**Kick-off: palletizing robot arm, 300 kg**

Integrators who build end-of-line cells for cement, feed and drinks plants need an arm that stacks whole layers of bags or crates. Their present machines either lift one bag at a time or cannot reach a second pallet. We plan 400 a year.

**What it must do**
- Carry 300 kg, gripper included, at 3,159 mm from its swivel axis.
- Move the tool face through at least 2.7 m of height.
- Keep the load level throughout, and turn it at least 270° either way.
- Swivel through at least 320°, since pallets stand all round.
- Swing full load at full reach through a quarter turn in 2.5 s. Turn a load of 120 kg m² by half a turn in 1.5 s.
- Return to a taught point within ±0.5 mm.
- Run three shifts.

**Limits**
- Mass 1,820 kg, for which the plants' plinths are checked.
- No more than 1.4 m wide, measured across the arm's plane, so that it passes the plants' gates.
- Dust and splashes: IP54.
- ISO 10218-1: it holds its load when power fails, and mechanical stops on the swivel and the arm's main movements catch a full-speed run-in at full load.

**What it must fit**
- Plinth: eight M20 anchors at (±320, ±270) and (±270, ±320) mm from the swivel axis.
- Grippers: twelve M12 on a 200 mm circle, 100 H7 register, 10 mm dowel 80 mm from the centre.
- A separate 400 V control cabinet. The gripper needs 6 bar air through a 10 mm hose and eight signal lines at the wrist.

**Our means**
We have a machine shop with grinding and gear cutting, sheet-metal and welding bays, heat treatment, an iron and light-alloy foundry, paint and assembly. Forgings, mouldings, extrusions, drives and bearings come from the usual suppliers.

---

**Where the motors go**

The load only ever turns about a vertical line. I therefore need a swivel, two movements in the arm's plane, and a turning flange. Something must also keep the flange level.

The obvious arm has a motor at each joint. A shoulder-sized motor and reducer weigh 89 kg, and at the elbow they would add 89 × 9.81 × 1.25 = 1.1 kN m to the shoulder. Levelling would need a fifth motor, which holds 300 × 9.81 × 0.25 = 740 N m all day.

Instead I put both arm motors on the shoulder line. The left one turns the lower arm. The right one turns a crank, and a link from it sets the forearm's slope. Two levelling rods, with a bell crank between them at the elbow, hold the wrist level. That leaves four motors, and only the small one travels with the arm.

The lower arm is 1,250 mm between pivots, the forearm 1,400, and the flange axis lies 250 ahead of the wrist. I let the arms open to 170°. Then √(1250² + 1400² + 2 × 1250 × 1400 × cos 10°) = 2,640, and with the shoulder's 270 offset and the wrist's 250 the reach is 3,160 mm.

**Loops that must not fold flat**

A parallelogram loses its grip when its bars fall in line, so the pins' angles matter more than their distances.

- Crank and tail are 460 long and canted 5° from the forearm's line. Between 25° and 170° of elbow angle the link keeps a lever of at least 119 mm. Without the cant it would drop to 80 at full stretch. The payload alone then puts 4.1 kN m / 0.119 = 34 kN into the link, so link, crank and elbow casing are ductile iron, and each link pin rests in both ears of its fork.
- The rear rod's pins lie 340 out, 25° above the rear horizontal. Level pins would fold flat with the lower arm horizontal. As built the lever never falls below 116 mm.
- The front rod's pins lie 560 out, 38.5° up. Level pins would fold flat with the forearm level. As built the lever stays above 200 mm.

The rods see little: 740 / 0.116 = 6.4 kN at worst from a centred payload. They are cast in A356.

**Holding the load for three shifts**

Both shoulder drives use a 28.4 N m servo and a 192.4:1 cycloidal reducer. At 80% efficiency that gives 28.4 × 192.4 × 0.8 = 4.37 kN m, and the reducer is rated at 4.41.

I estimate that weight asks 8.1 kN m of the lower arm, which is too much. A balancing mass 0.6 m behind the shoulder would need about 760 kg to supply 4.5 kN m. Two nested springs do it instead. They give 100 and 44 N/mm and pull a rod pinned 110 mm behind the shoulder axis. With the arm horizontal they pull 41.6 kN on a 108 mm lever, or 4.5 kN m. The drive keeps 3.6 there, and an estimated 3.7 at the worst lean.

On the forearm's side, payload and an 80 kg wrist ask 380 × 9.81 × 1.4 = 5.2 kN m. A counterweight on the crank brings the drive down to an estimated 3.2. Our foundry pours walls up to 60 mm, so the weight is an iron shell with twelve steel plates clamped in a stepped pocket. Steel is also denser than grey iron.

Eighteen M16 join each reducer to its link. At 100 kN each and a friction of 0.15 they hold 29 kN m, against a peak of 10.9. Crank and lower arm share a cylindrical roller bearing whose inner ring floats along the axis, so the two reducers do not load each other. The right reducer's seat has 1 mm of play on diameter; this bearing centres it before its screws are tightened.

Each shoulder motor carries its input gear on its own shaft, which keeps the width to 1,270 mm. The coupling mount that I use on the swivel is 210 deep against this plate's 55, and two of those would make 1,580.

**The swivel and what passes through it**

Cables must rise through the middle, so the motor stands 315 mm to one side. A single gear pair of 4.5:1 over that distance needs a centre gear of 515 mm, which would not pass the reducer's 420 register in the head. An idler solves it: 20, 50 and 90 teeth, then a hollow reducer of 35.6, in all 160:1. Each mesh has 0.2 mm of play. Together that is 0.4 / 135 / 35.6 × 3,160 = 0.26 mm at full reach.

The wires stand loose for 0.6 m along the axis, so half a turn twists them by 300° a metre. I do not want to twist a 10 mm hose that far, so the air crosses in a rotary union. Bundle and hose then run inside both arms, with supports opposite three of the four hatches. The forearm has a harness of its own that plugs in behind its first hatch.

A fixed stop on base and head would cost travel by its own width. So a finger on the base swings a lever on the head between two lugs, which allows a little more than half a turn each way. The finger is structural steel and is renewed after a crash. I estimate 5.8 kJ in the fastest swing. Over 60 mm of bending that is 97 kN.

**Flange**

A 1.3 kW motor drives 25 to 80 teeth and a hollow 32.5:1 reducer, 104:1 in all. The reducer's peak of 1,225 N m accelerates 120 kg m² at 10 rad/s².

**Castings, pins and covers**

At 400 a year, hollow shapes with ears, ribs and bosses suit sand casting with cores. It asks for 1.2° of draft and 4 mm of stock on machined faces. Base, motor mounts and counterweight are grey iron; head, cradle, lower arm and the elbow's parts are ductile iron. The forearm and wrist housing are A356, because their weight acts furthest out. The forearm bolts to the iron elbow casing with ten M12 and two dowels.

The lower arm is a closed box. A 20 mm floor shuts it under the elbow's fork, with a 70 × 76 window for the harness.

Elbow and wrist turn on spherical roller bearings, since opposed tapers would spread such deep forks. Link, bell crank and rods have tapers. Their pins are 42CrMo4, ground to slip in by hand. Covers and cable brackets are laser-cut sheet. Bare sheet on a milled face would let splashes through, so each of the four hatch covers lies on a 1.5 mm NBR gasket, squeezed to 1.2. The elbow casing's hatch face is sunk by as much, and its cover passes the lower arm's fork with 3 mm to spare.

**Building and servicing it**

The swivel reducer goes on the base, and the head on that. Lower arm and crank are joined on the bench and hoisted between the cheeks; the shoulder reducers enter from outside. Elbow, forearm, link and counterweight follow, then the wrist as a finished unit, the rods and the balancer. Each reducer takes grease at its motor end and drains behind its output face, so a change flushes it.

**Check against the brief**

The changes that I call for below are not yet in the model: it still has the thicker walls in base, head and cradle and the polyurethane buffers, and it lacks the closures.

- Payload and reach: the reach of 3,160 mm meets the 3,159 asked. With 300 kg the holding torques, 3.7 and 3.2 kN m, lie within the drives' 4.37, but the tilting moment on the reducers' main bearings is not yet checked against their ratings. That sum must be done before release; then to be tested.
- Height: the tool face travels 3,024 mm, the lowest 798 of them below the robot's foot. It rises 2,226 above the foot, so 2.7 m takes 474 below it. Met only if the plinth is higher than that by whatever hangs under the tool face; I ask the buyer for both heights.
- Level load: the rods match the arms' 1,250 and 1,400 mm and keep levers of at least 116 and 200 mm over the whole range. Met.
- Turning: flange ±360° for the ±270° asked, swivel 360° for 320°. Met.
- Quarter turn: payload and arm make an estimated 4,700 kg m². A peak of 9 kN m gives 1.8 s. To be tested.
- Half turn of the flange: 1.3 s by calculation. To be tested.
- ±0.5 mm: gear play takes 0.26, and reducers and bearings add theirs. To be tested.
- Three shifts: to be tested, above all the springs, which reach about 620 MPa, swing by up to 260 and must be shot-peened and preset outside. Their fatigue life, and that of reducers and bearings, must be worked out before release.
- Mass: my sum is about 1,990 kg. Missed by some 170 kg. Before the castings are released, base, head and cradle must get thinner walls, and their strength and stiffness be worked out again. For what they cannot shed, I ask the buyer: can the plinths be checked for more?
- Width: 1,270 mm of the 1,400 allowed. Met.
- IP54: missed as drawn. Shafts have lip seals and the hatch covers gaskets, but the swivel's cable bore is open at its top. The arms are open too, where the harness passes at shoulder, elbow and wrist, and so is the junction box, from below. Before the arm is released, all these openings need closures that leave the harness free to bend and twist; then IP54 is to be tested.
- Power failure: every motor has a spring-closed brake. To be tested under load.
- Stops: the swivel's finger is to be tested. The polyurethane buffers on the two arm axes take a slow overrun only, so the full-speed requirement is missed there. Before the castings are released, shock absorbers sized for arm and load at full speed must take their place. Their stroke must leave both axes their whole range, with 170° between the arms, or reach and height are lost; and it must end well before a loop folds flat.
- Anchors, tool face, air and signals: met. The base has eight holes for M20 anchors at (±320, ±270) and (±270, ±320) mm. The tool face has twelve M12 on 200 mm, a 100 H7 register and a 10 mm dowel hole 80 from the centre. A 10 mm hose for 6 bar and eight signal lines reach the wrist.
- Control cabinet: it feeds the 400 V motors through one socket on the base and reads their encoders through another. Met.

Two risks remain in the shop. The heavy places in head, lower arm, elbow casing, forearm, balancer housing and rear rod may shrink, so the first castings must be sectioned or radiographed. Registers above 100 mm in the castings are milled, not bored, and each must be gauged.

design.py (build123d, millimetres) builds the pieces and their assembly, and ends with product, the parts list, where each made piece names the folder of its shop programs. Its other words: bodies: what moves as one, the first standing still; joins: how the copies of a body hold; joints: a tree, each at 0 in the pose drawn; stops: copies that meet at the end of a range; loops: pins that close a linkage; couples: gears, screws, belts and cables; followers: pushed along until they touch; springs: their two ends; order: each copy with the way it comes from, and how far; show: about six seconds of the product at work; stands: false if it is held, hung or bolted down; mounted: what a wall, door or bench holds; pushed: stays until it is moved on; yearly: how many are made in a year; spec: the ratings, loads, sizes and flows of such a product; drives: what moves each axis; tools: tool points with their payload; unit: two parts of one bought reducer or screw; harnesses: wires and cables with their ends, holds and runs, cut to length. Part 1 of 5:

FILE: design.py
"""Four-axis palletizing robot, 300 kg payload, 3159 mm reach.

Each link is built about its own pivot, with the lower arm upright and the forearm level: x forward, y left, z up.
Round pieces and bought units are built about z.
"""

import math
from collections import defaultdict, namedtuple
from contextlib import contextmanager
from functools import cache

from build123d import *


X, Y, Z = Vector(1, 0, 0), Vector(0, 1, 0), Vector(0, 0, 1)
ORIGIN = Vector(0, 0, 0)
Hub = namedtuple("Hub", "u v r")  # a circle that an outline wraps; its other points are corners (u, v, radius)
# A bearing: with the seal that runs on its pin's shank, the bore of the shoulder behind its cup, and the room that its cage asks there
Roller = namedtuple("Roller", "name bore outer wide cup shank seal shoulder cage grams")
Flange = namedtuple("Flange", "d thick crown circle screw")
Gear = namedtuple("Gear", "module teeth wide")
Servo = namedtuple("Servo", "side flange stack body long spigot circle screw shaft shaft_long end_screw key cap")  # key: wide, high, long, sunk
# rows: each circle of a carrier's screws, with their angles in each of its three posts
Reducer = namedtuple("Reducer", "carrier long bore pinion cranks journal rows screw ring ring_screw ratio")


def polar(length, angle):
    """A step in the arm's plane, at an angle above the forward horizontal."""
    return Vector(length * math.cos(math.radians(angle)), 0, length * math.sin(math.radians(angle)))


def facing(at, way):
    """The plane at a point that looks out along a way."""
    across = Y if abs(way.X) > 0.9 else X
    return Plane(at, x_dir=across - way * across.dot(way), z_dir=way)


def bolt_circle(at, way, d, angles):
    """Points on a circle: at the given angles, or so many evenly, straddling the plane's x."""
    if isinstance(angles, int):
        angles = [(k + 0.5) * 360 / angles for k in range(angles)]
    return [facing(at, way).from_local_coords(Vector(d / 2, 0, 0).rotate(Axis.Z, a)) for a in angles]


def grid(xs, ys, zs):
    return [Vector(x, y, z) for x in xs for y in ys for z in zs]


# ---------------------------------------------------------------- axes and pose
SHOULDER = Vector(270, 0, 880)
LOWER_ARM, FOREARM, WRIST_REACH = 1250, 1400, 250
CRANK_PIN = polar(460, 175)  # from the shoulder, and the tail's pin from the elbow
REAR_PIN = polar(340, 155)  # the rear rod's pins from shoulder and elbow
FRONT_PIN = polar(560, 38.5)  # the front rod's pins from elbow and wrist
LEAN, SLOPE = 42, -54  # the lower arm from upright, the forearm from level
LEAN_RANGE, SLOPE_RANGE, FOLD_RANGE = (-45, 90), (-120, 15.5), (25, 170)  # the last is the angle between the arms
OVERRUN = 2  # degrees from the controller's limit to the mechanical stop

# ---------------------------------------------------------------- general
DRAFT, STOCK, LEAD_IN, FIT, GAP = 1.2, 4, 0.8, 0.04, 3  # FIT comes off a shaft that slips in; GAP lies between eye and fork
CAST_BEVEL = 1  # round a pad that is faced with the side of the cutter
PRESS, GEAR_PRESS = 0.04, 0.01  # a bearing ring's interference; less on the ground seats of the gears' small ball bearings
SLIP = 0.01  # comes off a ground journal that is pushed home by hand
SHEET, THIN_SHEET, THICK_SHEET, PLATE, THICK_PLATE = 3.04, 1.52, 6.35, 7.94, 19.05
GASKET_FREE, GASKET = 1.5, 1.2  # as cut, and as squeezed
WASHERS = {12: (13, 24, 2.5), 16: (17, 30, 3), 20: (21, 37, 3), 24: (25, 44, 4)}  # ISO 7089
WIDE_WASHER = (13, 37, 3)  # ISO 7093
SEAL_WASHERS = {6: (6.7, 11, 1), 8: (8.7, 14, 1)}  # bonded seals, under the heads of the screws in the motors' shafts
EARTH_WASHER, EARTH_LUG = (5.3, 10, 0.6), 1  # DIN 6798
PITCH = {3: 0.5, 4: 0.7, 5: 0.8, 6: 1, 8: 1.25, 10: 1.5, 12: 1.75, 16: 2, 20: 2.5, 24: 3}
CLEARANCE = {3: 3.4, 4: 4.5, 5: 5.5, 6: 6.6, 8: 9, 10: 11, 12: 13.5, 16: 17.5, 20: 22, 24: 25}
HEAD = {3: (5.5, 2.5), 4: (7, 3), 5: (8.5, 4), 6: (10, 5), 8: (13, 6), 10: (16, 8), 12: (18, 10), 16: (24, 14), 20: (30, 17), 24: (36, 19)}  # ISO 4762
DOWEL, DOWEL_LONG = 10, 24
DIAMOND_LAND = 0.15  # a diamond pin's lands, as a share of its diameter
DIAMOND_PRESS, DIAMOND_UNDER = 0.03, 0.02  # its shank's interference (s6), and what comes off its head (f7)
MILL_TIP, JIG_TIP, REAM_STOCK = 140, 118, 0.5  # the points of the drills; what a reamer over 13 takes out
OUTLET, OUTLET_WAY, PORT_RING = 10, 8, (10, 2)  # a grease outlet's plug and bore, and the O-ring where it crosses a joint
BUFFER_D, BUFFER_HIGH = 50, 22

# ---------------------------------------------------------------- pivots
ROD_BEARING = Roller("32008", 40, 68, 19, 14.5, 50, 7, 61, 4, 270)
LINK_BEARING = Roller("32010", 50, 80, 20, 15.5, 60, 7, 72, 4, 370)
ELBOW_BEARING = Roller("22211 E", 55, 100, 25, 25, 70, 10, 90, 1, 840)
WRIST_BEARING = Roller("22210 E", 50, 90, 23, 23, 60, 8, 80, 1, 600)
SPHERICAL = {ELBOW_BEARING: "Elbow bearing", WRIST_BEARING: "Wrist bearing"}  # spherical rollers: unlike tapers they do not spread a deep fork
ROD_FLANGE, LINK_FLANGE = Flange(104, 10, 60, 86, 6), Flange(118, 10, 72, 98, 8)
ELBOW_FLANGE, TRUNNION_FLANGE = Flange(144, 12, 84, 118, 10), Flange(136, 10, 76, 112, 8)
CONE_SUNK, CAP_HIGH = 6, 18  # the outer cone below an eye's face; the cap over its screw
CROWN, END_PLATE = 3, 8  # a cap's raised middle; the plate that clamps the cones
RIB = 2 * LINK_BEARING.cage  # the shoulder between two cups
EAR, EAR_R = 34, 66  # the forks of crank, tail and wrist
PIN_IN_BUSH, PIN_GREASE_WAY = 44, 14  # how far a link pin reaches into its bush; the bore along a pin
ROD_EYE, ROD_EYE_R = 60, 55
SHIM, END_SHIM = THIN_SHEET, (12, 18, 1)  # under a stub pin's flange, and under an end plate (DIN 988): each is fitted to take up the end play
BORE_CAP, CRANK_BORE = 8, 60  # the depth of the sealing caps that close a bore behind its grease; the grease way in the crank's hub
NEEDLE_BORE, NEEDLE_OUTER, NEEDLE_WIDE = 50, 58, 22  # HK5022
TRUNNION_BEARING, TRUNNION_RING, TRUNNION_BALL = (40, 62, 28), 22, 53  # GE 40 UK-2RS, ISO 12240-1, with its outer ring's width and its sphere
TRUNNION_PROUD, TRUNNION_PLAY = (TRUNNION_BEARING[2] - TRUNNION_RING) / 2, 0.2  # the inner ring past the housing's face, and from the pin's shoulder
PINION_BEARING, PINION_TOP_BEARING, IDLER_BEARING = (55, 100, 21), (45, 85, 19), (30, 55, 13)
SWIVEL_GEAR_BEARING, WRIST_GEAR_BEARING, LEDGE = (110, 140, 16), (40, 62, 12), 3  # LEDGE: how far a shoulder reaches over an outer ring
# The inner ring of the NU1024 between crank and arm has no ribs, so that the two reducers do not load each other along the axis.
CRANK_BEARING, CRANK_RACEWAY, CRANK_SEAL, CRANK_GREASE_GAP = (120, 180, 28), 135, (150, 180, 12), 10
BORE_CIRCLIP = (160, 185, 4)  # DIN 472, 180
SEAL_RING_BORE, SEAL_RING_LONG = 130, 23.5  # the hard track of the crank's seal: shrunk on, and shut in by the bearing's inner ring
SWIVEL_SEAL, WRIST_SEAL = (110, 130, 8), (40, 62, 8)  # on the sleeves
SWIVEL_PINION_SEAL, WRIST_PINION_SEAL, INPUT_SEAL = (40, 68, 8), (58, 72, 8), (50, 72, 8)
SEAL_TIPS = {40: 4, 50: 4, 58: 4, 110: 6, 150: 7}  # DIN 3760: a 20 degree cone, so much smaller at its tip, leads a lip on to its track

# ---------------------------------------------------------------- drives
BIG_SERVO = Servo(180, 20, 165, 250, 300, 114.3, 200, 12, 35, 79, 8, (10, 8, 50, 5), 104)
SMALL_SERVO = Servo(130, 14, 105, 165, 200, 110, 145, 8, 22, 58, 6, (6, 6, 32, 3.5), 88)
MOTOR_PILOT, SHAFT_COLLAR, SEAL_BELOW_MOTOR, SOCKET_HIGH = 4, 6, 14, 22
ECCENTRIC, O_RING, PINION_WEB = 2, 3, 14
# A shoulder reducer's first mesh lies in pockets of its output face. The input gear reaches through to it, and has its 20 teeth,
# module 1.5, on a nose beyond the motor's shaft; they drive 66 on each crankshaft
SPUR_GEARS, SPUR_ROOM = (2, 14), (106, 15)
OUTPUT_DOWEL, OUTPUT_DOWEL_LONG, OUTPUT_DOWEL_AT = 16, 32, X * 115  # a diamond pin clocks the link; the eighteen screws hold 29 kN m by friction
CASE_FLOAT = 1  # on the diameter of the right reducer's seat, so that the crank's bearing centres it before its screws are tightened
INPUT_GAP = 1.5  # from a hollow reducer's carrier to its input
SWIVEL_REDUCER = Reducer(370, 98, 124, 160, 128, 44, ((244, (-27, 0, 27)),), 20, 452, 16, 35.6)
SHOULDER_REDUCER = Reducer(286, 86, 52, 33, 64.5, 40, ((230, (-30, -15, 15, 30)), (180, (-9, 9))), 16, 348, 12, 192.4)
WRIST_REDUCER = Reducer(170, 76, 47, 60, 56, 22, ((132, (-22, 0, 22)),), 10, 206, 10, 32.5)
SWIVEL_CASE = dict(foot=15, waist=430, flange=485, under=55, face=105, spigot=420, top=117)
SHOULDER_CASE = dict(foot=8, waist=328, flange=370, under=70, face=95, spigot=300, top=103, screws=24)
WRIST_CASE = dict(foot=4, waist=186, flange=230, under=16, face=84, spigot=180, top=90, screws=range(-60, 241, 30))
# Grease goes in at the motor's end of each reducer and leaves behind its output face
CARRIER_PORTS = {SWIVEL_REDUCER: Y * 170, WRIST_REDUCER: (X * 75).rotate(Axis.Z, 165)}
FACE_RINGS = {SWIVEL_REDUCER: (130, 3), SHOULDER_REDUCER: (275, 3), WRIST_REDUCER: (52, 2)}  # O-rings in the carriers' faces
PILOT, SLEEVE_PILOT = 5, 12  # how deep a reducer's carrier sits in its link, and a sleeve in the carrier; the registers are H7
SWIVEL_PINION, SWIVEL_IDLER, SWIVEL_GEAR = Gear(3, 20, 28), Gear(3, 50, 29), Gear(3, 90, 26)
WRIST_PINION, WRIST_GEAR = Gear(2, 25, 21), Gear(2, 80, 20)
BACKLASH = 0.1
SWIVEL_HUB = dict(d=200, top=138, circle=176, screw=8, long=25, sunk=4)  # the reducers' input flanges
WRIST_HUB = dict(d=100, top=101, circle=85, screw=5, long=20, sunk=3)
# A sleeve carries its gear's bearing between a shoulder and a circlip, DIN 471
SWIVEL_SLEEVE = dict(d=118, bore=96, long=192, flange=170, thick=8, circle=150, screw=6, clip=(106, 125, 4))
WRIST_SLEEVE = dict(d=46, bore=30, long=150, flange=80, thick=6, circle=66, screw=5, clip=(37.5, 46, 1.75))
TRACK_UNDER = 0.1  # comes off a seal's track that a bearing has to pass
MOTOR_FACE = 150  # a shoulder motor's flange from its reducer's output face
MOTOR_PLATE_RIM, MOTOR_PLATE_STEP, MOTOR_PLATE_ROOM = 18, 42, 15
MOTOR_PLATE_HIGH = MOTOR_FACE - SHOULDER_CASE["face"]
GREASE_PORTS = grid([0], [-138, 138], [MOTOR_PLATE_STEP])

# ---------------------------------------------------------------- base
BASE_HALF, BASE_PLATE, DRUM_R, DRUM_WALL, DRUM_TOP, DECK_UNDER, DECK_HOLE = 360, 40, 246, 22, 185, 148, 180
ANCHORS = grid([-320, 320], [-270, 270], [BASE_PLATE - 2]) + grid([-270, 270], [-320, 320], [BASE_PLATE - 2])
FORK_THREADS = grid([-250, 250], [-200, 200], [BASE_PLATE]) + grid([-200, 200], [-250, 250], [BASE_PLATE])  # for the fork-lift brackets
BOX_BACK, BOX_FRONT, BOX_HALF, BOX_TOP, BOX_WALL, TUNNEL_TOP = -520, -413, 124, 300, 13, 145
BOX_CREST, BOX_CREST_TOP = (-498, -434, -36, 36, 12), 340
FOOT_BEAD, FOOT_RELIEF = (580, 612, 5), (50, 260)  # the ring on the foot; the relief under the middle of each free edge
PLATE_HALF, PLATE_LOW, PLATE_HIGH = 116, 10, 290
PLATE_SCREWS = grid([BOX_BACK], [-106, 106], [22, 150, 278])
SWIVEL_Z = DRUM_TOP - PILOT
# The box's front wall carries the stop, and the tunnel's walls thicken toward it: rows of x, low z, high z, right y, left y
BOX_INSIDE, BOX_ROOM = -447, (-99, 99, 14, BOX_TOP - BOX_WALL, 14)
TUNNEL_ROOM = [(-470, 16, 124, -70, 70), (-380, 16, 124, -70, 70), (-250, 16, 126, -96, 96), (-150, 16, 126, -96, 96)]
BASE_OUTLET, BASE_EARTH = Vector(0, DRUM_R - 1, 163), Vector(BOX_INSIDE - 6, -40, 245)
POWER_SOCKET, SIGNAL_SOCKET, AIR_INLET, USER_INLET = (0, 58), (0, 140), (-76, 140), (76, 140)  # y, z on the connector plate
HOUSING_24B = dict(cutout=(112, 36), screws=(130, 32))  # rectangular industrial connectors, sizes 24 B and 10 B
HOUSING_10B = dict(cutout=(66, 36), screws=(83, 32))
SOCKETS = {"Power socket": (POWER_SOCKET, HOUSING_24B), "Encoder socket": (SIGNAL_SOCKET, HOUSING_10B)}
SOCKET_BEHIND, EARTH_AT, BOX_MOUTH = 14, (-76, 100), (-94, 94, 32, 270, 14)
BULKHEAD, BULKHEAD_ENDS, USER_SOCKET, USER_SOCKET_ENDS = 20, (20, 22), 16, (16, 14)  # thread, and length outside and inside
BOARD_AT, BOARD_SIZE, BOARD_HOLES, BOARD_THICK, STANDOFF = (20, 222), (80, 56), (72, 48), 1.6, 10
BATTERY_AT, BATTERY_SIZE, BATTERY_HOLES = (-68, 222), (34, 56, 20), 70

# ---------------------------------------------------------------- turning head
DISC_R, DISC_TOP, GEAR_DECK, GEAR_FLOOR, GEAR_ROOF, SWIVEL_MOTOR_Z = 360, 320, 360, 306, 346, 570
WALL_TOP, WALL_BACK, WALL_EDGE, ROOF_HOLE = 695, 90, 6, 118
# To either side the flared front wall runs out into an apron, which follows the cheeks' front edges and thickens into the rings
APRON_TOP, APRON_BLEND = 788, 20
APRON = [(WALL_BACK, 310, 0), (116, 310, 0), (116, 439, 60), (365, 661, 300), (434, APRON_TOP, 0), (WALL_BACK, APRON_TOP, 0)]
APRON_ROOM = [(WALL_BACK, 446, 0), (342, 671, 60), (342, APRON_TOP, 0), (WALL_BACK, APRON_TOP, 0)]  # behind the apron
APRON_BOWL = [(0, 300), (588, 300), (588, 457), (860, APRON_TOP), (0, APRON_TOP)]  # the middle of the flared wall
FIN, FIN_WEB = (-223, -154), (-245, -216)  # y: the lower arm's forward stop, and the web that ties it to the right ring and its rim
DISC_UNDER = SWIVEL_Z + SWIVEL_CASE["face"]
GEAR_Z = SWIVEL_Z + SWIVEL_HUB["top"] - SWIVEL_HUB["sunk"]
GEAR_LINE = -101  # the swivel motor's bearing from forward
IDLER_AT = SWIVEL_GEAR.module * (SWIVEL_GEAR.teeth + SWIVEL_IDLER.teeth) / 2
PINION_AT = IDLER_AT + SWIVEL_GEAR.module * (SWIVEL_IDLER.teeth + SWIVEL_PINION.teeth) / 2
MOUNT_SCREWS = grid([165], [-89, 89], [0]) + grid([266], [-82, 82], [0])  # along and across the gear line
MOUNT_DOWELS = grid([IDLER_AT], [-98, 98], [0])
MOUNT_HIGH, MOUNT_BODY, MOUNT_PLATE, MOUNT_SEAT, IDLER_PIN_DEEP = SWIVEL_MOTOR_Z - GEAR_DECK, 48, 34, 30, 22
IDLER_Z, IDLER_COLLAR, IDLER_SCREW = GEAR_Z - 1, 38, 36
MOUNT_NECK = 59
MOUNT_GREASE, MOUNT_VENT = Vector(PINION_AT + MOUNT_NECK + 1, 0, 34), Vector(165, 45, MOUNT_BODY - 1)
SWIVEL_PINION_END = GEAR_Z - 1 - GEAR_DECK
# The pinion's lower bearing locates it and the upper one floats. Heights over the mount's sole: their undersides, and the seal's back
PINION_LOWER, PINION_UPPER, PINION_SEAL_AT = 7, 39, 68
COUPLING_D, COUPLING_HUB, COUPLING_GAP, COUPLING_ROOM, PINION_STUB = 65, 35, 20, 80, 30  # a backlash-free jaw coupling, size 28
JAWS, JAW_BORE, JAW_ANGLE, SPIDER_BORE, SPIDER_THICK = 4, 40, 22, 30, 15
HUB_SCREW, HUB_SLIT = Vector(24.5, 12, -22), 2  # the motor's hub is slit and clamped; the pinion's is shrunk on
COUPLING_AT = MOUNT_HIGH - BIG_SERVO.shaft_long - COUPLING_GAP  # the pinion's upper end
CIRCLIP, MOUNT_CIRCLIP = (52, 64, 2), (87, 103.5, 3)  # DIN 471, 55, and DIN 472, 100
HEAD_SCREWS = [*(83 + 22.5 * k for k in range(6)), 223, *(308 + 22.5 * k for k in range(6))]  # none under the gear case
RIGHT_OUTPUT, LEFT_OUTPUT = -175, 195  # the reducers' output faces
RING_R, RING_IN, RING_OUT = 202, 40, 139  # a cheek's ring, from the output face
RIGHT_CHEEK, LEFT_CHEEK, DOG_RIM = (-310, -272), (292, 326), (-274, -240)
DOG_RIM_R, DOG_CIRCLE, DOG_HOLES = 250, 456, range(-15, 151, 15)  # for the limit dogs that a user may fit
RIM_BOSSES, LUG_THREADS = (92, 100), grid([18, 44], [DOG_RIM[0] - 1], [1012])  # for an overrun switch
RING_BOSSES = [SHOULDER + polar(RING_R + 10, angle) for angle in (67.5, 112.5)]
DISC_CIRCLE, DISC_HOLES = 682, [*range(150, 211, 15), -45, -30, 30, 45]
CRADLE_Z = 356
CRADLE_SCREWS = [Vector(-248, -132, CRADLE_Z), *grid([-248, -204], [-172], [CRADLE_Z]), *grid([-236, -200], [203], [CRADLE_Z])]
CRADLE_DOWELS = [Vector(-216, -138, CRADLE_Z)]
# The springs pull the cradle forward with up to 42 kN: it bears on the left cheek's back edge, and the lower screws hold it there.
THRUST_AT, THRUST_PAD, CRADLE_BACK = Vector(-259, 307, 613), (46, 244), -304
THRUST_SCREWS = grid([THRUST_AT.X], [THRUST_AT.Y], [515, 560, 645])
THRUST_SPOT, THRUST_SUNK = 33, 2  # the spot faces under their washers
THRUST_SEATS = [Vector(CRADLE_BACK + THRUST_SUNK, p.Y, p.Z) for p in THRUST_SCREWS]
CRADLE_FOOT, LIFTING_POINT = 36, Vector(-478, -45, 696)
# A closed box under the saddle brings the right lug's share of the pull across to that edge; its core leaves two holes in the web
CRADLE_BOX = [(-270, 442, 0), (-342, 442, 40), (-416, 580, 120), (-416, 730, 0), (-270, 730, 0)]
CRADLE_BOX_ENDS, CRADLE_WALL, CRADLE_PRINT, CRADLE_PRINTS = (-36, 284), 18, 56, grid([-290], [50, 200], [535])
BRACKET_Y, BRACKET_FOOT = 334, 34
BRACKET_SCREWS = grid([-110, 30], [BRACKET_Y], [620, 720])
BRACKET_DOWELS = grid([-110, 30], [BRACKET_Y], [670])
MAST_AT, MAST_HIGH = Vector(100, 0, GEAR_DECK), 375

# ---------------------------------------------------------------- stops
# Axis 1: the block's finger swings the lever against one of two lugs, so that the head turns a little more than half a turn each way
LEVER_AT, LEVER_LONG, LEVER_R, LEVER_SWING, LEVER_PIN, LEVER_BORE = Vector(335, 0, DISC_TOP), 72, 21, 52, 22, 25
LEVER_THICK, LEVER_BOSS, LEVER_BOSS_UNDER = 25.4, 34, DISC_UNDER - 6
LEVER_LUG = (36, 80, 50)  # from and to along the lever, and its depth: it stands right behind the finger's blow
LEVER_DOG = Vector(66, 0, LEVER_THICK)  # a screw, whose end trips the overrun switch that a user may fit
# The finger is the stop's crush zone, and is renewed after a crash: it yields sideways at 80 to 110 kN, so that the 5.8 kJ of the fastest swing
# bend its head 60 mm, or 9 degrees of the axis. The box's front backs it against the lever's outward push
STOP_FACE, STOP_THICK, STOP_BACKED = -421, 31.75, DISC_TOP - 4
STOP_HALF, STOP_FOOT = 104, (152, 200)
STOP_FINGER = [(30, STOP_FOOT[1], 16), (17, 320, 20), (21, 338, 20), (18, 348, 3)]  # half its width, height and corner: root, neck, head and top
STOP_SCREWS = grid([STOP_FACE], [-72, -24, 24, 72], [sum(STOP_FOOT) / 2])
# Axis 2: forward, a buffer on the arm's boss meets the head's fin; backward, the boss's dog meets a buffer on the rim.
ARM_DOG, ARM_DOG_R, ARM_BUFFER = Vector(24, -264, 318), 36, Vector(74, -176, 230)
RIM_BUFFER = SHOULDER + Vector(-220, -244, ARM_DOG.rotate(Axis.Y, LEAN_RANGE[0] - OVERRUN).Z - ARM_DOG_R - BUFFER_HIGH)
# Axis 3: buffers on the lower arm meet the crank when folded and the tail when stretched; one on the cradle meets the crank's heel
FOLD_BUFFER, TAIL_BUFFER, HEEL_BUFFER = Vector(-58, -176, 272), Vector(-36, -70, 985), Vector(-196, -126, 452)

# ---------------------------------------------------------------- balancer
TRUNNION = Vector(-335, 140, 880)
BALANCER_PIN = Vector(-110, TRUNNION.Y, 0)  # on the lower arm
BALANCER_R, BALANCER_WALL, BALANCER_BACK, BALANCER_FRONT, BALANCER_LID = 147, 10, -270, 300, 25
TRUNNION_FACE, TRUNNION_SHANK, LUG, LUG_R = 164, 60, 30, 76
LID_SCREWS = grid([0], [-128, 128], [-100, 100]) + grid([0], [-100, 100], [-128, 128])
END_COVER_SCREWS = bolt_circle(X * BALANCER_BACK, -X, 110, [0, 120, 240])
END_HOLE, END_BOSS, SIGHT_HOLE = 64, 140, 38  # the last is in the cover, over the bolt in the rod
EYE_WIDE, EYE_R, EYE_NECK = 50, 47, 90
EYE_GREASE = polar(1, 120)  # the way of the nipple between the eye's two bearings
ROD_D, ROD_LONG, ROD_THREAD, ROD_STUD, ROD_BOLT, ROD_FLATS = 40, 600, 24, 70, 80, (36, 24)
ROD_LEAD = [(ROD_D - 0.9, -ROD_LONG), (ROD_D, 2 - ROD_LONG)]  # for the wiper
SPRING_DISC, SPRING_DISC_THICK, ROD_SEAT, LID_PILOT = 264, 22, 12, 6
SPRING_STEP, INNER_STEP = 18, 14  # the springs' pilots on disc and lid reach past the middle of the wire
LID_NOSE = LID_PILOT + SPRING_STEP + INNER_STEP
BUSH_D, BUSH_SEAT, BUSH_COLLAR, BUSH_NOSE, WIPER = 60, LID_NOSE + BALANCER_LID + 2, 60, 26, (ROD_D, 50, 7)
BUSH_GREASE = Vector(0, BUSH_D / 2 - 2, BUSH_SEAT + 12)
# Both springs have closed and ground ends. They give 100 and 44 N/mm, and their shear swings by 260 and 250 MPa over the whole stroke.
OUTER_SPRING = dict(wire=32, outer=264, coils=8.25, free=665)
INNER_SPRING = dict(wire=22, outer=188, coils=11.5, free=645)


def balancer_line(lean):
    """From the trunnion to the pin on the lower arm."""
    return SHOULDER + BALANCER_PIN.rotate(Axis.Y, lean) - TRUNNION


BALANCER_LINE = balancer_line(LEAN)
SPRING_END = BALANCER_FRONT - LID_PILOT
DISC_X = BALANCER_LINE.length - EYE_NECK - ROD_LONG - ROD_SEAT
OUTER_FITTED, INNER_FITTED = SPRING_END - DISC_X, SPRING_END - DISC_X - 2 * SPRING_STEP

# ---------------------------------------------------------------- lower arm: rows of z, rear x, front x, right y, left y
ARM_ROWS = [(0, -100, 149, -137, 194), (150, -78, 139, -137, 194), (250, -40, 135, -139, 176), (400, -36, 135, -141, 146),
            (455, -24, 135, -134, 136), (505, -38, 135, -130, 130), (770, -38, 135, -130, 130), (830, -22, 135, -130, 130),
            (885, -28, 135, -130, 130), (1030, -28, 135, -142, 142), (1120, -34, 120, -150, 150), (1250, -56, 72, -150, 150)]
ARM_ROOM = [(120, -48, 120, -95, 148), (250, -25, 120, -120, 158), (400, -20, 121, -124, 124), (455, -10, 121, -119, 119),
            (505, -23, 121, -116, 116), (770, -23, 121, -116, 116), (830, -8, 121, -116, 116), (930, -12, 121, -116, 116),
            (1030, -12, 119, -96, 96), (1110, -12, 100, -96, 96)]
ARM_FORK, FORK_BLEND = [(-110, 1085, 30), (5, 1085, 30), (105, 930, 30), (180, 930, 30), (180, 1370, 30), (-110, 1370, 30)], 25
# The fork's floor closes the box, so that it keeps its shape when the swivel twists the arm; core and harness pass its window
FORK_FLOOR, FORK_WINDOW, WINDOW_EDGE = 20, (10, 80, -38, 38, 32), 4
FOOT_R, FOOT_RIGHT, FOOT_LEFT = 156, -143, LEFT_OUTPUT + PILOT
ELBOW_HALF, ELBOW_EAR, ELBOW_R = 102, 50, 78
ELBOW_OUT = ELBOW_HALF + GAP + ELBOW_EAR
CRANK_BEARING_Y = FOOT_RIGHT + CRANK_SEAL[2] + CRANK_GREASE_GAP
CRANK_END, SEAL_RING_Y = CRANK_BEARING_Y + CRANK_BEARING[2], FOOT_RIGHT - 2
FOOT_OUTLET, FOOT_SUMP = polar(1, -60), (120, 22)  # the way of the shoulder's grease outlets; the recess behind the left reducer
FOOT_OUTLETS = [FOOT_OUTLET * (FOOT_R - 3) + Y * y for y in (CRANK_BEARING_Y - CRANK_GREASE_GAP / 2, LEFT_OUTPUT - 14)]
ARM_HATCH = Vector(-46, 0, 625)
HATCH, HATCH_HOLE, HATCH_SCREWS = (170, 112), (124, 68), (148, 90)  # along and across the arm
BALANCER_PIN_LONG = 120
ARM_THREADS, ARM_BACK = grid([-58], [-40, 40], [200]), polar(1, 160)  # for the user's dress pack, as are those on casing and forearm

# ---------------------------------------------------------------- crank, counterweight, drive link
LINK_Y, LINK_THICK = -100, 40
LINK_EYE = 2 * (LINK_BEARING.seal + 1 + LINK_BEARING.wide) + RIB
FORK_OUT = LINK_EYE / 2 + GAP + EAR
CRANK_HUB_R, CRANK_IN, CRANK_OUT = 186, -147, -206
CRANK_ROOT = [(0, -205), (360, -205), (780, -167), (1300, -167)]  # diameter and y: the arm thickens to the hub's whole width
SHELF_BACK, SHELF_FRONT = -590, -556
WEIGHT_SCREWS = grid([SHELF_BACK], [-242, -328], [-135, -210])
WEIGHT_DOWELS = grid([SHELF_BACK], [-285], [-135, -210])
WEIGHT_IN, WEIGHT_UNDER, WEIGHT_PAD = -188, -278, (-352, -212, -232, -108)
WEIGHT_EYE = Vector(-710, -232, 399)  # the thread for a lifting eye
WEIGHT_SOLE = [(-150, -4, 0), (-388, 4, 70), (-560, 270, 0), (-560, -150, 0), (-150, -150, 0)]
# rows of z, rear x, front x, width at the back and at the front, the back's lean and its corner
WEIGHT_ROWS = [(-300, -872, -598, 190, 296, 44, 220), (-130, -916, -598, 196, 300, 50, 220), (30, -926, -594, 160, 266, 40, 180),
               (190, -892, -572, 112, 200, 24, 105), (320, -838, -568, 78, 140, 12, 56), (400, -786, -596, 56, 92, 6, 34)]
# The foundry pours walls to 60, so the weight's heart is a stack of plates in a stepped pocket on its inner side
WEIGHT_STEPS = {"A": [(-630, -245), (-850, -210), (-885, 0), (-845, 200), (-745, 355), (-600, 355)],
                "B": [(-634, -240), (-835, -205), (-860, -10), (-820, 155), (-660, 310), (-608, 290)],
                "C": [(-638, -235), (-805, -205), (-830, -20), (-760, 85), (-655, 190), (-618, 170)],
                "D": [(-640, -190), (-765, -170), (-760, -70), (-680, 55), (-628, 45)]}
BALLAST_EACH, BALLAST_SUNK, BALLAST_PLAY, BALLAST_CORNER, BALLAST_HOLE = 3, 6, 5, 24, 20
BALLAST_STEP = BALLAST_EACH * THICK_PLATE
BALLAST_FLOOR = WEIGHT_IN - BALLAST_SUNK - len(WEIGHT_STEPS) * BALLAST_STEP
BALLAST_SCREWS = grid([-680], [BALLAST_FLOOR], [-125, -35])
LINK_OUTLINE = [Hub(0, 0, 60), (-8, 122, 150), (-112, 310, 260), (-112, 825, 120), (-52, 905, 70), (-40, 1010, 120), (48, 1165, 100),
                Hub(0, LOWER_ARM, 60), (-252, 965, 260), (-252, 262, 240)]
LINK_HOLE = Vector(-104, LINK_Y, 945)

# ---------------------------------------------------------------- elbow casing and forearm: rows of x, low z, high z, right y, left y
JOINT_X, JOINT_FLANGE = 272, 24
CASING_ROWS = [(-455, -18, 100, -162, -38), (-390, -4, 128, -162, -30), (-290, 12, 168, -146, 44), (-170, 24, 198, -104, 92),
               (-110, 20, 200, -96, 96), (100, 4, 200, -96, 96), (255, 4, 200, -92, 92)]
CASING_ROOM = [(-346, 74, 120, -136, -22), (-310, 25, 138, -132, 4), (-290, 27, 152, -130, 24), (-170, 38, 183, -89, 74), (-100, 35, 185, -82, 82),
               (-70, 35, 185, -58, 58), (70, 22, 185, -58, 58), (100, 19, 185, -82, 82), (215, 19, 185, -80, 80),
               (240, 42, 158, -68, 68), (330, 42, 158, -68, 68)]
FOREARM_ROWS = [(285, 25, 174, -86, 86), (480, 25, 168, -83, 83), (730, 10, 144, -78, 78), (785, -22, 138, -77, 77),
                (1010, -26, 110, -73, 73), (1130, -38, 94, -71, 71), (1300, -58, 70, -98, 98), (1400, -60, 62, -99, 99)]
FOREARM_ROOM = [(220, 42, 158, -68, 68), (300, 42, 158, -68, 68), (480, 39, 154, -70, 70), (730, 24, 130, -65, 65), (790, -8, 123, -64, 64),
                (1010, -12, 96, -60, 60), (1130, -24, 80, -58, 58), (1310, -42, 54, -58, 58)]
JOINT_SCREWS = grid([JOINT_X], [-68, -34, 0, 34, 68], [6, 194])
JOINT_DOWELS = [Vector(JOINT_X, -51, 26), Vector(JOINT_X, 51, 174)]
CASING_HATCH, CASING_HOLE = Vector(168, GASKET - 99, 102), (94, 94)  # sunk by the gasket, so that the cover passes the lower arm's fork
CASING_COVER, CASING_COVER_SCREWS = 136, (112, 72)  # the screws clear that fork
FOREARM_HATCHES = [Vector(445, 0, 18), Vector(900, 0, -31)]
CASING_THREADS = [grid([-100, 100], [y], [z]) for y, z in ((-58, 200), (58, 197))]
FOREARM_THREADS = [grid([x], [-36, 36], [z]) for x, z in ((555, 160), (1065, 102))]
WRIST_HALF = 105

# ---------------------------------------------------------------- levelling linkage
FRONT_ROD_Y, REAR_ROD_Y, FRONT_ROD_DEEP, REAR_ROD_DEEP, ROD_WIDE = 178, 381, 60, 48, 48
ROD_WAIST = (200, 170, 10)  # the front rod's underside steps in between these distances from the wrist's eye, by so much
ROD_STEP = ROD_EYE + GAP  # from a rod's middle to the middle of the boss that carries it
BELL_HUB, BELL_HUB_R, BELL_PLATE, BELL_PARTING = (180, 280), 68, (216, 256), 230
BELL_SPAN = 86  # over both bearings
SHAFT_GREASE, SHAFT_GREASE_WAY = Vector(ELBOW_FLANGE.d / 2, 0, ELBOW_FLANGE.thick / 2), 16  # a plug in the flange's rim, and its way's offset

# ---------------------------------------------------------------- wrist
WRIST_UNDER, WRIST_FLOOR, WRIST_MOTOR_Z, WRIST_GEAR_ROOF = -170, -112, -58, -132
WRIST_OUT = WRIST_HALF + GAP + EAR
# A rib runs from the right ear down into the floor. Its corners: distance from the pivot, height over the ear, and radius
EAR_RIB, EAR_RIB_WIDE, EAR_RIB_ANGLE = [(72, -4, 0), (72, 0, 0), (132, 16, 50), (186, 100, 0), (186, -4, 0)], 44, 52
WRIST_OUTPUT = Vector(WRIST_REACH, 0, WRIST_UNDER - WRIST_CASE["face"])
WRIST_MOTOR = Vector(WRIST_REACH, -WRIST_GEAR.module * (WRIST_GEAR.teeth + WRIST_PINION.teeth) / 2, WRIST_MOTOR_Z)
WRIST_GEAR_Z = WRIST_OUTPUT.Z + WRIST_HUB["top"] - WRIST_HUB["sunk"]
WRIST_PINION_END, WRIST_PINION_ROOM, WRIST_MOTOR_TURN = WRIST_GEAR_Z - 1 - WRIST_MOTOR_Z, 64, 180
WRIST_GREASE = WRIST_MOTOR + Vector(0, -SMALL_SERVO.side / 2 - 1, -44)
WRIST_VENT = Vector(WRIST_REACH + 60, 0, WRIST_FLOOR - 1)
TOOL_D, TOOL_THICK, TOOL_CIRCLE, TOOL_REGISTER, TOOL_DOWEL_AT, TOOL_SUNK = 224, 24, 200, 100, 80, 11
TOOL_OUTLET = CARRIER_PORTS[WRIST_REDUCER].normalized() * TOOL_D / 2 - Z * 9
HOOD_AT, HOOD_SIZE, HOOD_DEEP, HOOD_POSTS = Vector(283, 104, 98), (116, 172), 60, [(0, 40), (42, -66)]
HOOD_AIR, HOOD_SOCKET = -24, 22  # along its top

# ---------------------------------------------------------------- cable supports
SUPPORT_WIDE, SUPPORT_HEEL, SUPPORT_FOOT, SUPPORT_HIGH, SUPPORT_TONGUE, SUPPORT_HOLES = 44, 10, 20, 42, 44, 16
SUPPORT_BEND, MAST_FOOT = 2.5, 36  # the inner radius, in thicknesses
SUPPORT_PATH = [(-SUPPORT_HEEL, SHEET / 2), (SUPPORT_FOOT, SHEET / 2), (SUPPORT_FOOT, SUPPORT_HIGH), (SUPPORT_FOOT + SUPPORT_TONGUE, SUPPORT_HIGH)]
POST_HIGH, PLATE_MAST = 70, (80, 100)
POST_PATH = [*SUPPORT_PATH[:2], (SUPPORT_FOOT, POST_HIGH)]
MAST_PATH = [(-SUPPORT_HEEL, THICK_SHEET / 2), (MAST_FOOT, THICK_SHEET / 2), (MAST_FOOT, MAST_HIGH)]
MAST_PLANE = Plane(MAST_AT, x_dir=-X, z_dir=Z)
# The air crosses axis 1 in a rotary union, which stands on the axis on a bracket under the base's deck
UNION_D, UNION_HIGH, UNION_INLET, UNION_SPINDLE = 30, 34, Vector(-34, 0, 18), (18, 60)
UNION_REACH, UNION_DROP, UNION_WAY = 130, 92, X.rotate(Axis.Z, -60)
UNION_PLANE, UNION_AT = Plane(UNION_WAY * UNION_REACH + Z * DECK_UNDER, x_dir=-UNION_WAY, z_dir=-Z), Z * (DECK_UNDER - UNION_DROP + SHEET / 2)
WINDOW_POSTS = [facing(Vector(88, RIGHT_CHEEK[1], 580), Y), facing(Vector(88, LEFT_CHEEK[0], 610), -Y)]
WRIST_SUPPORT, HEAD_EARTH = Vector(126, 20, WRIST_FLOOR + 3), Vector(100, RIGHT_CHEEK[1], 700)
ARM_PAD, CASING_PAD, FOREARM_PAD = 160, 174 - GASKET, 134  # from a hatch to the pad across the hollow that takes a support and an earth screw
PAD_SIZE, PAD_SUPPORT, PAD_EARTH = (64, 52), 0, -30  # along the hatch
TIE_FROM_END, TIE_NOTCH = SUPPORT_TONGUE / 2, (8, 4)  # a tie lies in a notch in each edge of its strip
UNION_PATH = [*SUPPORT_PATH[:2], (SUPPORT_FOOT, UNION_DROP), (UNION_REACH + TIE_FROM_END, UNION_DROP)]
TRUNK, BRANCH, SPUR = 24, 26, 19  # the bundle's diameter through the swivel, along the arms, and to one motor
CLAMP_WALL, CLAMP_WIDE, CLAMP_TAB, CLAMP_REACH = 3, 20, 2, 26


# ================================================================ outlines and cast bodies
def outline(points, inset=0.0):
    """A sketch of straights and arcs round corners and hubs, set in by inset."""
    if len(points) == 1:
        with BuildSketch() as sketch, Locations(points[0][:2]):
            Circle(points[0][2] - inset)
        return sketch.sketch
    if sum(a[0] * b[1] - b[0] * a[1] for a, b in zip(points, points[1:] + points[:1])) < 0:
        points = points[::-1]
    normals = []
    for a, b in zip(points, points[1:] + points[:1]):
        step = Vector(b[0] - a[0], b[1] - a[1])
        grows = b[2] * isinstance(b, Hub) - a[2] * isinstance(a, Hub)
        normals.append(step.normalized().rotate(Axis.Z, -90 - math.degrees(math.asin(grows / step.length))))
    bends = []
    for point, before, after in zip(points, normals[-1:] + normals, normals):
        centre, turn = Vector(point[0], point[1]), math.atan2(before.cross(after).Z, before.dot(after))
        if isinstance(point, Hub):
            radius, turn = point.r - inset, turn % math.tau
        else:
            radius = math.copysign(point[2], turn) - inset if point[2] else 0
            centre -= (before + after) * ((radius + inset) / (1 + before.dot(after)))
        bends.append([centre + way * radius for way in (before, before.rotate(Axis.Z, math.degrees(turn / 2)), after)])
    with BuildSketch() as sketch:
        with BuildLine():
            for bend, following in zip(bends, bends[1:] + bends[:1]):
                if (bend[0] - bend[2]).length > 1e-6:
                    ThreePointArc(*bend)
                Line(bend[2], following[0])
        make_face()
    return sketch.sketch


def oblong(u0, u1, v0, v1, r):
    return [(u0, v0, r), (u1, v0, r), (u1, v1, r), (u0, v1, r)]


def hub(at, r):
    return Hub(at.X, at.Z, r)


def level(axis, at):
    """The plane across an axis. Outlines read y, z across x; x, z across y; x, y across z."""
    return {"x": Plane.YZ.offset(at), "y": Plane.XZ.offset(-at), "z": Plane.XY.offset(at)}[axis]


def slab(axis, points, start, end, edge=0, parting=None, draft=DRAFT):
    """An outline drawn along an axis with draft from the parting (the start, if none is given), and its far edges rounded."""
    parting = start if parting is None else parting
    stations = sorted({start, parting, end})
    with BuildPart() as body:
        loft([level(axis, s) * outline(points, abs(s - parting) * math.tan(math.radians(draft))).face() for s in stations], ruled=True)
        if edge:
            ends = [f for f in body.faces() if any(f.is_coplanar(level(axis, s)) for s in stations if s != parting)]
            fillet([e for f in ends for e in f.edges()], edge)
    return body.part


def beam(axis, rows, corner, parting=None):
    """A box section lofted along x or z through its rows, with a ridge of draft where the parting crosses y."""
    sections = []
    for at, low, high, right, left in rows:
        falls = [0 if parting is None else abs(y - parting) * math.tan(math.radians(1.25 * DRAFT)) for y in (right, left)]
        points = [(low + falls[0], right, corner), (high - falls[0], right, corner), (high, parting, 0),
                  (high - falls[1], left, corner), (low + falls[1], left, corner), (low, parting, 0)]
        points = [(h, y, r) if axis == "z" else (y, h, r) for h, y, r in points if y is not None]
        sections.append(level(axis, at) * outline(points).face())
    with BuildPart() as body:
        loft(sections, ruled=True)
    return body.part


def spun(profile, at=ORIGIN, way=Z):
    """A profile of (diameter, height) revolved about a way."""
    with BuildPart() as body:
        with BuildSketch(Plane.XZ):
            Polygon(*[(d / 2, h) for d, h in profile], align=None)
        revolve(axis=Axis.Z)
    return facing(at, way).location * body.part


def drum(d, low, high, at=ORIGIN, way=Z, bore=0):
    return spun([(bore, low), (d, low), (d, high), (bore, high)], at, way)


def bevelled(pad, way):
    """A pad whose edges are bevelled in the pattern, through the stock, on the side that looks that way."""
    with BuildPart() as body:
        add(pad)
        chamfer(body.faces().sort_by(Axis(ORIGIN, way))[-1].edges(), STOCK + CAST_BEVEL)
    return body.part


def flare(face, points):
    """The part of a core that leaves the same bevel round an opening in such a pad."""
    with BuildPart() as body:
        loft([face.offset(out - CAST_BEVEL) * outline(points, -out).face() for out in (0, STOCK + 2 * CAST_BEVEL)], ruled=True)
    return body.part


def casting(form):
    """Starts a piece from its cast body, less its cores."""
    body, cores = form
    add(body)
    add(cores, mode=Mode.SUBTRACT)


# ================================================================ machined features
# "way" points out of the metal.
FEATURES = []


@contextmanager
def machining():
    """Gathers the features of the piece that is being built, and cuts them together."""
    FEATURES.clear()
    yield
    add([cutter for item in FEATURES for cutter in item["cutters"]], mode=Mode.SUBTRACT)


def feature(kind, cutters, **sizes):
    FEATURES.append(dict(kind=kind, cutters=cutters, **sizes))


def round_face(at, way, d, inner=0):
    """Takes the stock off a round boss."""
    feature("round face", [drum(d, 0, STOCK + 1, at, way)], at=at, way=way, d=d, inner=inner)


def flat_face(at, way, long, wide, spindle=None):
    """Takes the stock off a pad; with a spindle across the way, by the side of the cutter."""
    block = Solid.make_box(long, wide, STOCK + 1, Plane((-long / 2, -wide / 2, 0)))
    kind = "flat face" if spindle is None else "side face"
    feature(kind, [facing(at, way).location * block], at=at, way=way if spindle is None else spindle, out=way, long=long, wide=wide)


def seat(at, way, d, deep, rough, below=0, fit=True, sharp=False):
    """A bore from below the face to deep, opened from a rough hole (0: from the solid); one that fits has a lead-in, unless sharp."""
    led = fit and not sharp
    lead = LEAD_IN * led
    profile = [(0, -deep), (d, -deep), *[(d, -below - lead), (d + 2 * lead, -below)] * led, (d + 2 * lead, 0.5 - below), (0, 0.5 - below)]
    feature("seat", [spun(profile, at, way)], at=at, way=way, d=d, deep=deep, rough=rough, below=below, fit=fit, led=led)


def spigot(at, way, d, high, outer, fit=True):
    """Cuts a ring away down to at, and leaves a pilot of that height."""
    lead = LEAD_IN * fit
    profile = [(d, 0), (outer, 0), (outer, high + 0.5), (d - 2 * lead, high + 0.5), *[(d - 2 * lead, high), (d, high - lead)] * fit]
    feature("spigot", [spun(profile, at, way)], at=at, way=way, d=d, high=high, outer=outer, fit=fit)


def groove_width(clip):
    return clip[2] + (0.15 if clip[2] >= 2 else 0.1)  # DIN 471 and 472


def circlip_groove(at, way, clip):
    """In a bore, from at outward."""
    d, wide = clip[1], groove_width(clip)
    feature("circlip groove", [drum(d, 0, wide, at, way)], at=at, way=way, d=d, wide=wide)


def drill_point(d, deep, tip=MILL_TIP):
    return [(0, -deep - d / 2 / math.tan(math.radians(tip / 2))), (d, -deep)]


def holes(kind, points, way, profile, **sizes):
    cutter = spun(profile)
    feature(kind, [facing(p, way).location * cutter for p in points], points=points, way=way, **sizes)


def drilled(points, way, d, deep, tip=MILL_TIP):
    holes("drilled", points, way, [*drill_point(d, deep, tip), (d, 0.5), (0, 0.5)], d=d, deep=deep)


def reamed(points, way, d=DOWEL, deep=DOWEL_LONG / 2 + 1):
    """A large reamer leaves the step of its pilot hole."""
    floor = drill_point(d, deep + 1) if d <= 13 else [*drill_point(d - REAM_STOCK, deep + 1), (d - REAM_STOCK, -deep), (d, -deep)]
    holes("reamed", points, way, [*floor, (d, 0.5), (0, 0.5)], d=d, deep=deep)


def tapped(points, way, size, deep):
    core, drill_deep = round(size - PITCH[size], 1), deep + 2 * PITCH[size]
    profile = [*drill_point(core, drill_deep), (core, -deep), (size, -deep), (size, 0.5), (0, 0.5)]
    holes("tapped", points, way, profile, d=core, deep=drill_deep, size=size, thread=deep)


def counterbored(points, way, d, sunk):
    holes("counterbored", points, way, [(0, 0), (d, 0), (d, sunk + 0.5), (0, sunk + 0.5)], d=d, deep=0, above=sunk)


def screw_holes(points, way, size, deep, sunk=0):
    """Clearance holes from the face under the heads, which lies in a counterbore or spot face if sunk."""
    if sunk:
        counterbored(points, way, math.ceil(1.1 * HEAD[size][0]), sunk)
    drilled(points, way, CLEARANCE[size], deep + 1)


def turned(outside, inside=()):
    """Starts a round piece from steps of (diameter, from, to), low to high; every outer corner is chamfered."""
    profile = [(d, h) for d, *ends in outside for h in ends]
    hollow = [(d, h) for d, *ends in inside for h in ends]
    low, high = profile[0][1], profile[-1][1]
    if not inside or hollow[0][1] > low:
        hollow = [(0, low), (0, hollow[0][1] if inside else high), *hollow]
    if hollow[-1][1] < high:
        hollow += [(0, hollow[-1][1]), (0, high)]
    loop, broken = profile + hollow[::-1], []
    for a, b, c in zip(loop[-1:] + loop, loop, loop[1:] + loop[:1]):
        back, on = Vector((a[0] - b[0]) / 2, a[1] - b[1]), Vector((c[0] - b[0]) / 2, c[1] - b[1])
        lead = min(LEAD_IN, 0.4 * back.length, 0.4 * on.length)
        if b[0] and lead > 0.2 and back.normalized().cross(on.normalized()).Z < -0.1:
            broken += [(b[0] + 2 * lead * v.normalized().X, b[1] + lead * v.normalized().Y) for v in (back, on)]
        else:
            broken.append(b)
    feature("turned", [], profile=broken)
    with BuildSketch(Plane.XZ) as section:
        Polygon(*[(d / 2, h) for d, h in broken], align=None)
    revolve(section.sketch, axis=Axis.Z)


def seal_lead(track):
    """The length of the cone before a seal's track."""
    return round(SEAL_TIPS[track] / 2 / math.tan(math.radians(20)), 1)


def seal_tip(track, at):
    return track - SEAL_TIPS[track], at


def groove(d, low, high, mouth):
    feature("groove", [drum(max(d, mouth + 1), low, high, bore=min(d, mouth - 1))], d=d, low=low, high=high, mouth=mouth)

def tip_diameter(gear):
    return gear.module * (gear.teeth + 2)


def teeth(gear, low):
    """Cuts involute teeth, 20 degrees, with a tooth on +x."""
    pitch = gear.module * gear.teeth / 2
    base, root, tip = pitch * math.cos(math.radians(20)), pitch - 1.25 * gear.module, pitch + 1.1 * gear.module

    def flank(r, side):
        involute = [math.tan(a) - a for a in (math.acos(min(base / r, 1)), math.radians(20))]
        half = (math.pi * gear.module / 2 + BACKLASH) / (2 * pitch) + involute[0] - involute[1]
        return r * math.cos(half), side * r * math.sin(half)

    start = max(base, root)
    with BuildSketch() as gap:
        with BuildLine():
            for side in (-1, 1):
                ThreePointArc(*[flank(r, side) for r in (start, 0.6 * start + 0.4 * tip, tip)])
                if start > root:
                    Line(flank(root, side), flank(start, side))
            for r in (root, tip):
                Line(flank(r, -1), flank(r, 1))
        make_face()
    cutter = Solid.extrude(gap.face(), Z * gear.wide)
    feature("teeth", [Pos(0, 0, low) * Rot(0, 0, (k + 0.5) * 360 / gear.teeth) * cutter for k in range(gear.teeth)], gear=gear, low=low)


def outlet(at, way, deep):
    """A grease outlet, with the thread of its plug."""
    thread = OUTLET + 6
    tapped([at], way, OUTLET, thread)
    drilled([at - way * thread], way, OUTLET_WAY, deep - thread, JIG_TIP)


def buffer_thread(at, way):
    tapped([at], way, 10, 18)


def flange_seat(at, way, flange, boss_r):
    """The face and the four threads that take a pin's or a cap's flange."""
    round_face(at, way, 2 * boss_r + 4)
    tapped(bolt_circle(at, way, flange.circle, 4), way, flange.screw, 2 * flange.screw + 4)


def pin_seat(at, way, flange, bearing, boss_r, deep):
    flange_seat(at, way, flange, boss_r)
    seat(at, way, bearing.shank, deep + 0.5, cored(bearing))


def cup_depth(bearing):
    return bearing.seal + 1 + bearing.wide


def cored(bearing):
    return bearing.shank - 2 * STOCK


def eye_core(bearing):
    return bearing.shoulder - 2 * STOCK


def cup_seat(at, way, bearing, deep, capped=False):
    """The seat of a cup, and its shoulder's bore, which leaves the cage its room; in a hollow link that bore also takes a cap."""
    seat(at, way, bearing.outer - PRESS, deep, eye_core(bearing))
    seat(at, way, bearing.shoulder, deep + bearing.cage + 1 + BORE_CAP * capped, eye_core(bearing), below=deep, sharp=True)


def hatch_plane(at, way, along):
    return Plane(at, x_dir=along, z_dir=way)


def hatch_screws(plane, spans=HATCH_SCREWS):
    return [plane.from_local_coords((u * spans[0] / 2, v * spans[1] / 2)) for u in (-1, 1) for v in (-1, 1)]


def centred(size, r):
    return oblong(-size[0] / 2, size[0] / 2, -size[1] / 2, size[1] / 2, r)


def hatch_pad(plane):
    return plane.location * bevelled(slab("z", centred((HATCH[0] + 4, HATCH[1] + 4), 16), -18, STOCK), Z)


def hatch_core(plane):
    return plane.location * slab("z", centred(HATCH_HOLE, 16), -40, 40, draft=0) + flare(plane, centred(HATCH_HOLE, 16))


def support_plane(hatch, deep):
    return Plane(hatch.location * Pos(PAD_SUPPORT, 0, -deep))


def pad_earth(hatch, deep):
    return hatch.from_local_coords((PAD_EARTH, 0, -deep))


def support_pad(hatch, deep):
    return hatch.location * Pos((PAD_SUPPORT + PAD_EARTH) / 2, 0) * slab("z", centred(PAD_SIZE, 10), -deep - 24, -deep)


def pad_threads(hatch, deep):
    tapped(post_screws(support_plane(hatch, deep)), hatch.z_dir, 6, 11)
    tapped([pad_earth(hatch, deep)], hatch.z_dir, 5, 11)


def struck_face(buffer, way, turn, *spans):
    """Corners along the face that meets a buffer's tip, in the frame of the piece that strikes it."""
    return [tuple((buffer + way * BUFFER_HIGH + way.cross(Y) * span).rotate(Axis.Y, turn))[::2] for span in spans]


def on_gear_line(point, z=0):
    return point.rotate(Axis.Z, GEAR_LINE) + Z * z


ARM_HATCH_PLANE = hatch_plane(ARM_HATCH, -X, Z)
FOREARM_HATCH_PLANES = [hatch_plane(at, -Z, X) for at in FOREARM_HATCHES]
CASING_HATCH_PLANE = hatch_plane(CASING_HATCH, -Y, X)
OUTPUTS = [(SHOULDER + Y * RIGHT_OUTPUT, -Y), (SHOULDER + Y * LEFT_OUTPUT, Y)]


# ================================================================ castings
@cache
def base_form():
    side = [(BASE_HALF, -BASE_HALF, 24), (BASE_HALF, -195, 40), (300, -135, 40), (345, 0, 300), (300, 135, 40), (BASE_HALF, 195, 40)]
    foot = [(*tuple(Vector(u, v).rotate(Axis.Z, 90 * k))[:2], r) for k in range(4) for u, v, r in side]
    with BuildPart() as body:
        add(slab("z", foot, -STOCK, BASE_PLATE, 6))
        add(slab("z", [Hub(0, 0, DRUM_R + 2)], 10, DRUM_TOP + STOCK))
        fillet([e for e in body.edges(Select.LAST) if abs(e.center().Z - BASE_PLATE) < 0.1 and e.length > 1000], 14)
        small, large, high = FOOT_BEAD
        add(spun([(small, BASE_PLATE - 1), (large, BASE_PLATE - 1), (large - 2 * high, BASE_PLATE + high), (small + 2 * high, BASE_PLATE + high)]))
        add(slab("z", oblong(BOX_BACK + 30, -190, 2 - BOX_HALF, BOX_HALF - 2, 14), -STOCK, TUNNEL_TOP, 10))  # cable tunnel
        add(slab("z", oblong(BOX_BACK - 30, BOX_FRONT, -BOX_HALF - 2, BOX_HALF + 2, 20), -STOCK, BOX_TOP, 10))  # connector box
        add(slab("z", oblong(*BOX_CREST), BOX_TOP - 12, BOX_CREST_TOP, 6))
        add(slab("z", oblong(BOX_INSIDE - 3, STOP_FACE + STOCK + 1, -STOP_HALF - 3, STOP_HALF + 3, 8), TUNNEL_TOP - 2, STOP_BACKED, draft=1))
        split(bisect_by=Plane.YZ.offset(BOX_BACK - STOCK))
        chamfer(body.faces().sort_by(Axis.X)[0].edges().sort_by(Axis.Z)[1:], STOCK + CAST_BEVEL)
    room = 2 * (DRUM_R - DRUM_WALL)
    roof = DECK_UNDER - STOCK
    with BuildPart() as core:
        add(spun([(0, -40), (room + 4, -40), (room, roof - 8), (room - 16, roof), (DECK_HOLE, roof), (DECK_HOLE, 230), (0, 230)]))
        add(beam("x", TUNNEL_ROOM, 22))
        add(slab("x", oblong(*BOX_ROOM), BOX_BACK + 20, BOX_INSIDE, draft=0))
        add(slab("x", oblong(*BOX_MOUTH), BOX_BACK - 50, BOX_BACK + 30, draft=0))
        add(flare(Plane(X * BOX_BACK, x_dir=-Y, z_dir=-X), oblong(*BOX_MOUTH)))
        add(drum(26, 0, 12, BASE_EARTH, X), mode=Mode.SUBTRACT)
    return body.part, [core.part]


def carrier_screws(unit, at, way):
    return [p for d, angles in unit.rows for p in bolt_circle(at, way, d, [post + a for post in (0, 120, 240) for a in angles])]


def support_screws(at):
    return [at + Y * (side * SUPPORT_HOLES / 2) for side in (-1, 1)]


def post_screws(plane, over=0):
    return [plane.from_local_coords(p) for p in support_screws(Z * over)]


def make_base():
    with BuildPart() as base, machining():
        casting(base_form())
        flat_face(X * (BOX_BACK + BASE_HALF) / 2, -Z, BASE_HALF - BOX_BACK + 20, 2 * BASE_HALF + 10)
        for way, sides in ((X, FOOT_RELIEF), (Y, FOOT_RELIEF[::-1]), (-Y, FOOT_RELIEF[::-1])):
            flat_face(way * (BASE_HALF - FOOT_RELIEF[0] / 2) + Z * STOCK, -Z, *sides)
        seat(Z * (DECK_UNDER - STOCK), -Z, 428, STOCK, DECK_HOLE, fit=False)
        round_face(Z * DRUM_TOP, Z, 2 * DRUM_R + 4, DECK_HOLE)
        seat(Z * DRUM_TOP, Z, SWIVEL_REDUCER.carrier, PILOT, DECK_HOLE)
        screw_holes(carrier_screws(SWIVEL_REDUCER, Z * SWIVEL_Z, Z), Z, SWIVEL_REDUCER.screw, SWIVEL_Z - DECK_UNDER)
        screw_holes(ANCHORS, Z, 20, BASE_PLATE, sunk=2)
        tapped(FORK_THREADS, Z, 16, 26)
        reamed(grid([-220, 220], [300], [0]), -Z, 20, BASE_PLATE + 1)
        reamed(grid([-220, 220], [-320], [0]), -Z, 12, BASE_PLATE + 1)
        flat_face(Vector(BOX_BACK, 0, BOX_TOP / 2), -X, 2 * BOX_HALF + 10, BOX_TOP + 1, spindle=Z)
        tapped(PLATE_SCREWS, -X, 6, 14)
        tapped([BASE_EARTH], -X, 5, 11)
        tapped(post_screws(UNION_PLANE), -Z, 6, 12)
        low, high = TUNNEL_TOP + 3, STOP_BACKED + 2
        flat_face(Vector(STOP_FACE, 0, (low + high) / 2), X, 2 * BOX_HALF, high - low, spindle=Z)
        screw_holes([Vector(BOX_INSIDE, p.Y, p.Z) for p in STOP_SCREWS], -X, 20, STOP_FACE - BOX_INSIDE)
        port = CARRIER_PORTS[SWIVEL_REDUCER]
        drilled([port + Z * SWIVEL_Z], Z, OUTLET_WAY - 1, SWIVEL_Z - BASE_OUTLET.Z)
        outlet(BASE_OUTLET, Y, BASE_OUTLET.Y - port.Y + 5)
    return base.part


def gear_case_outline(grow=0):
    return [Hub(IDLER_AT, 0, 114 + grow), Hub(PINION_AT, 0, 60 + grow)]


def thrust_pad(start, end):
    return Pos(0, THRUST_AT.Y, THRUST_AT.Z) * bevelled(slab("x", centred(THRUST_PAD, 10), THRUST_AT.X + start, THRUST_AT.X + end), X * end)
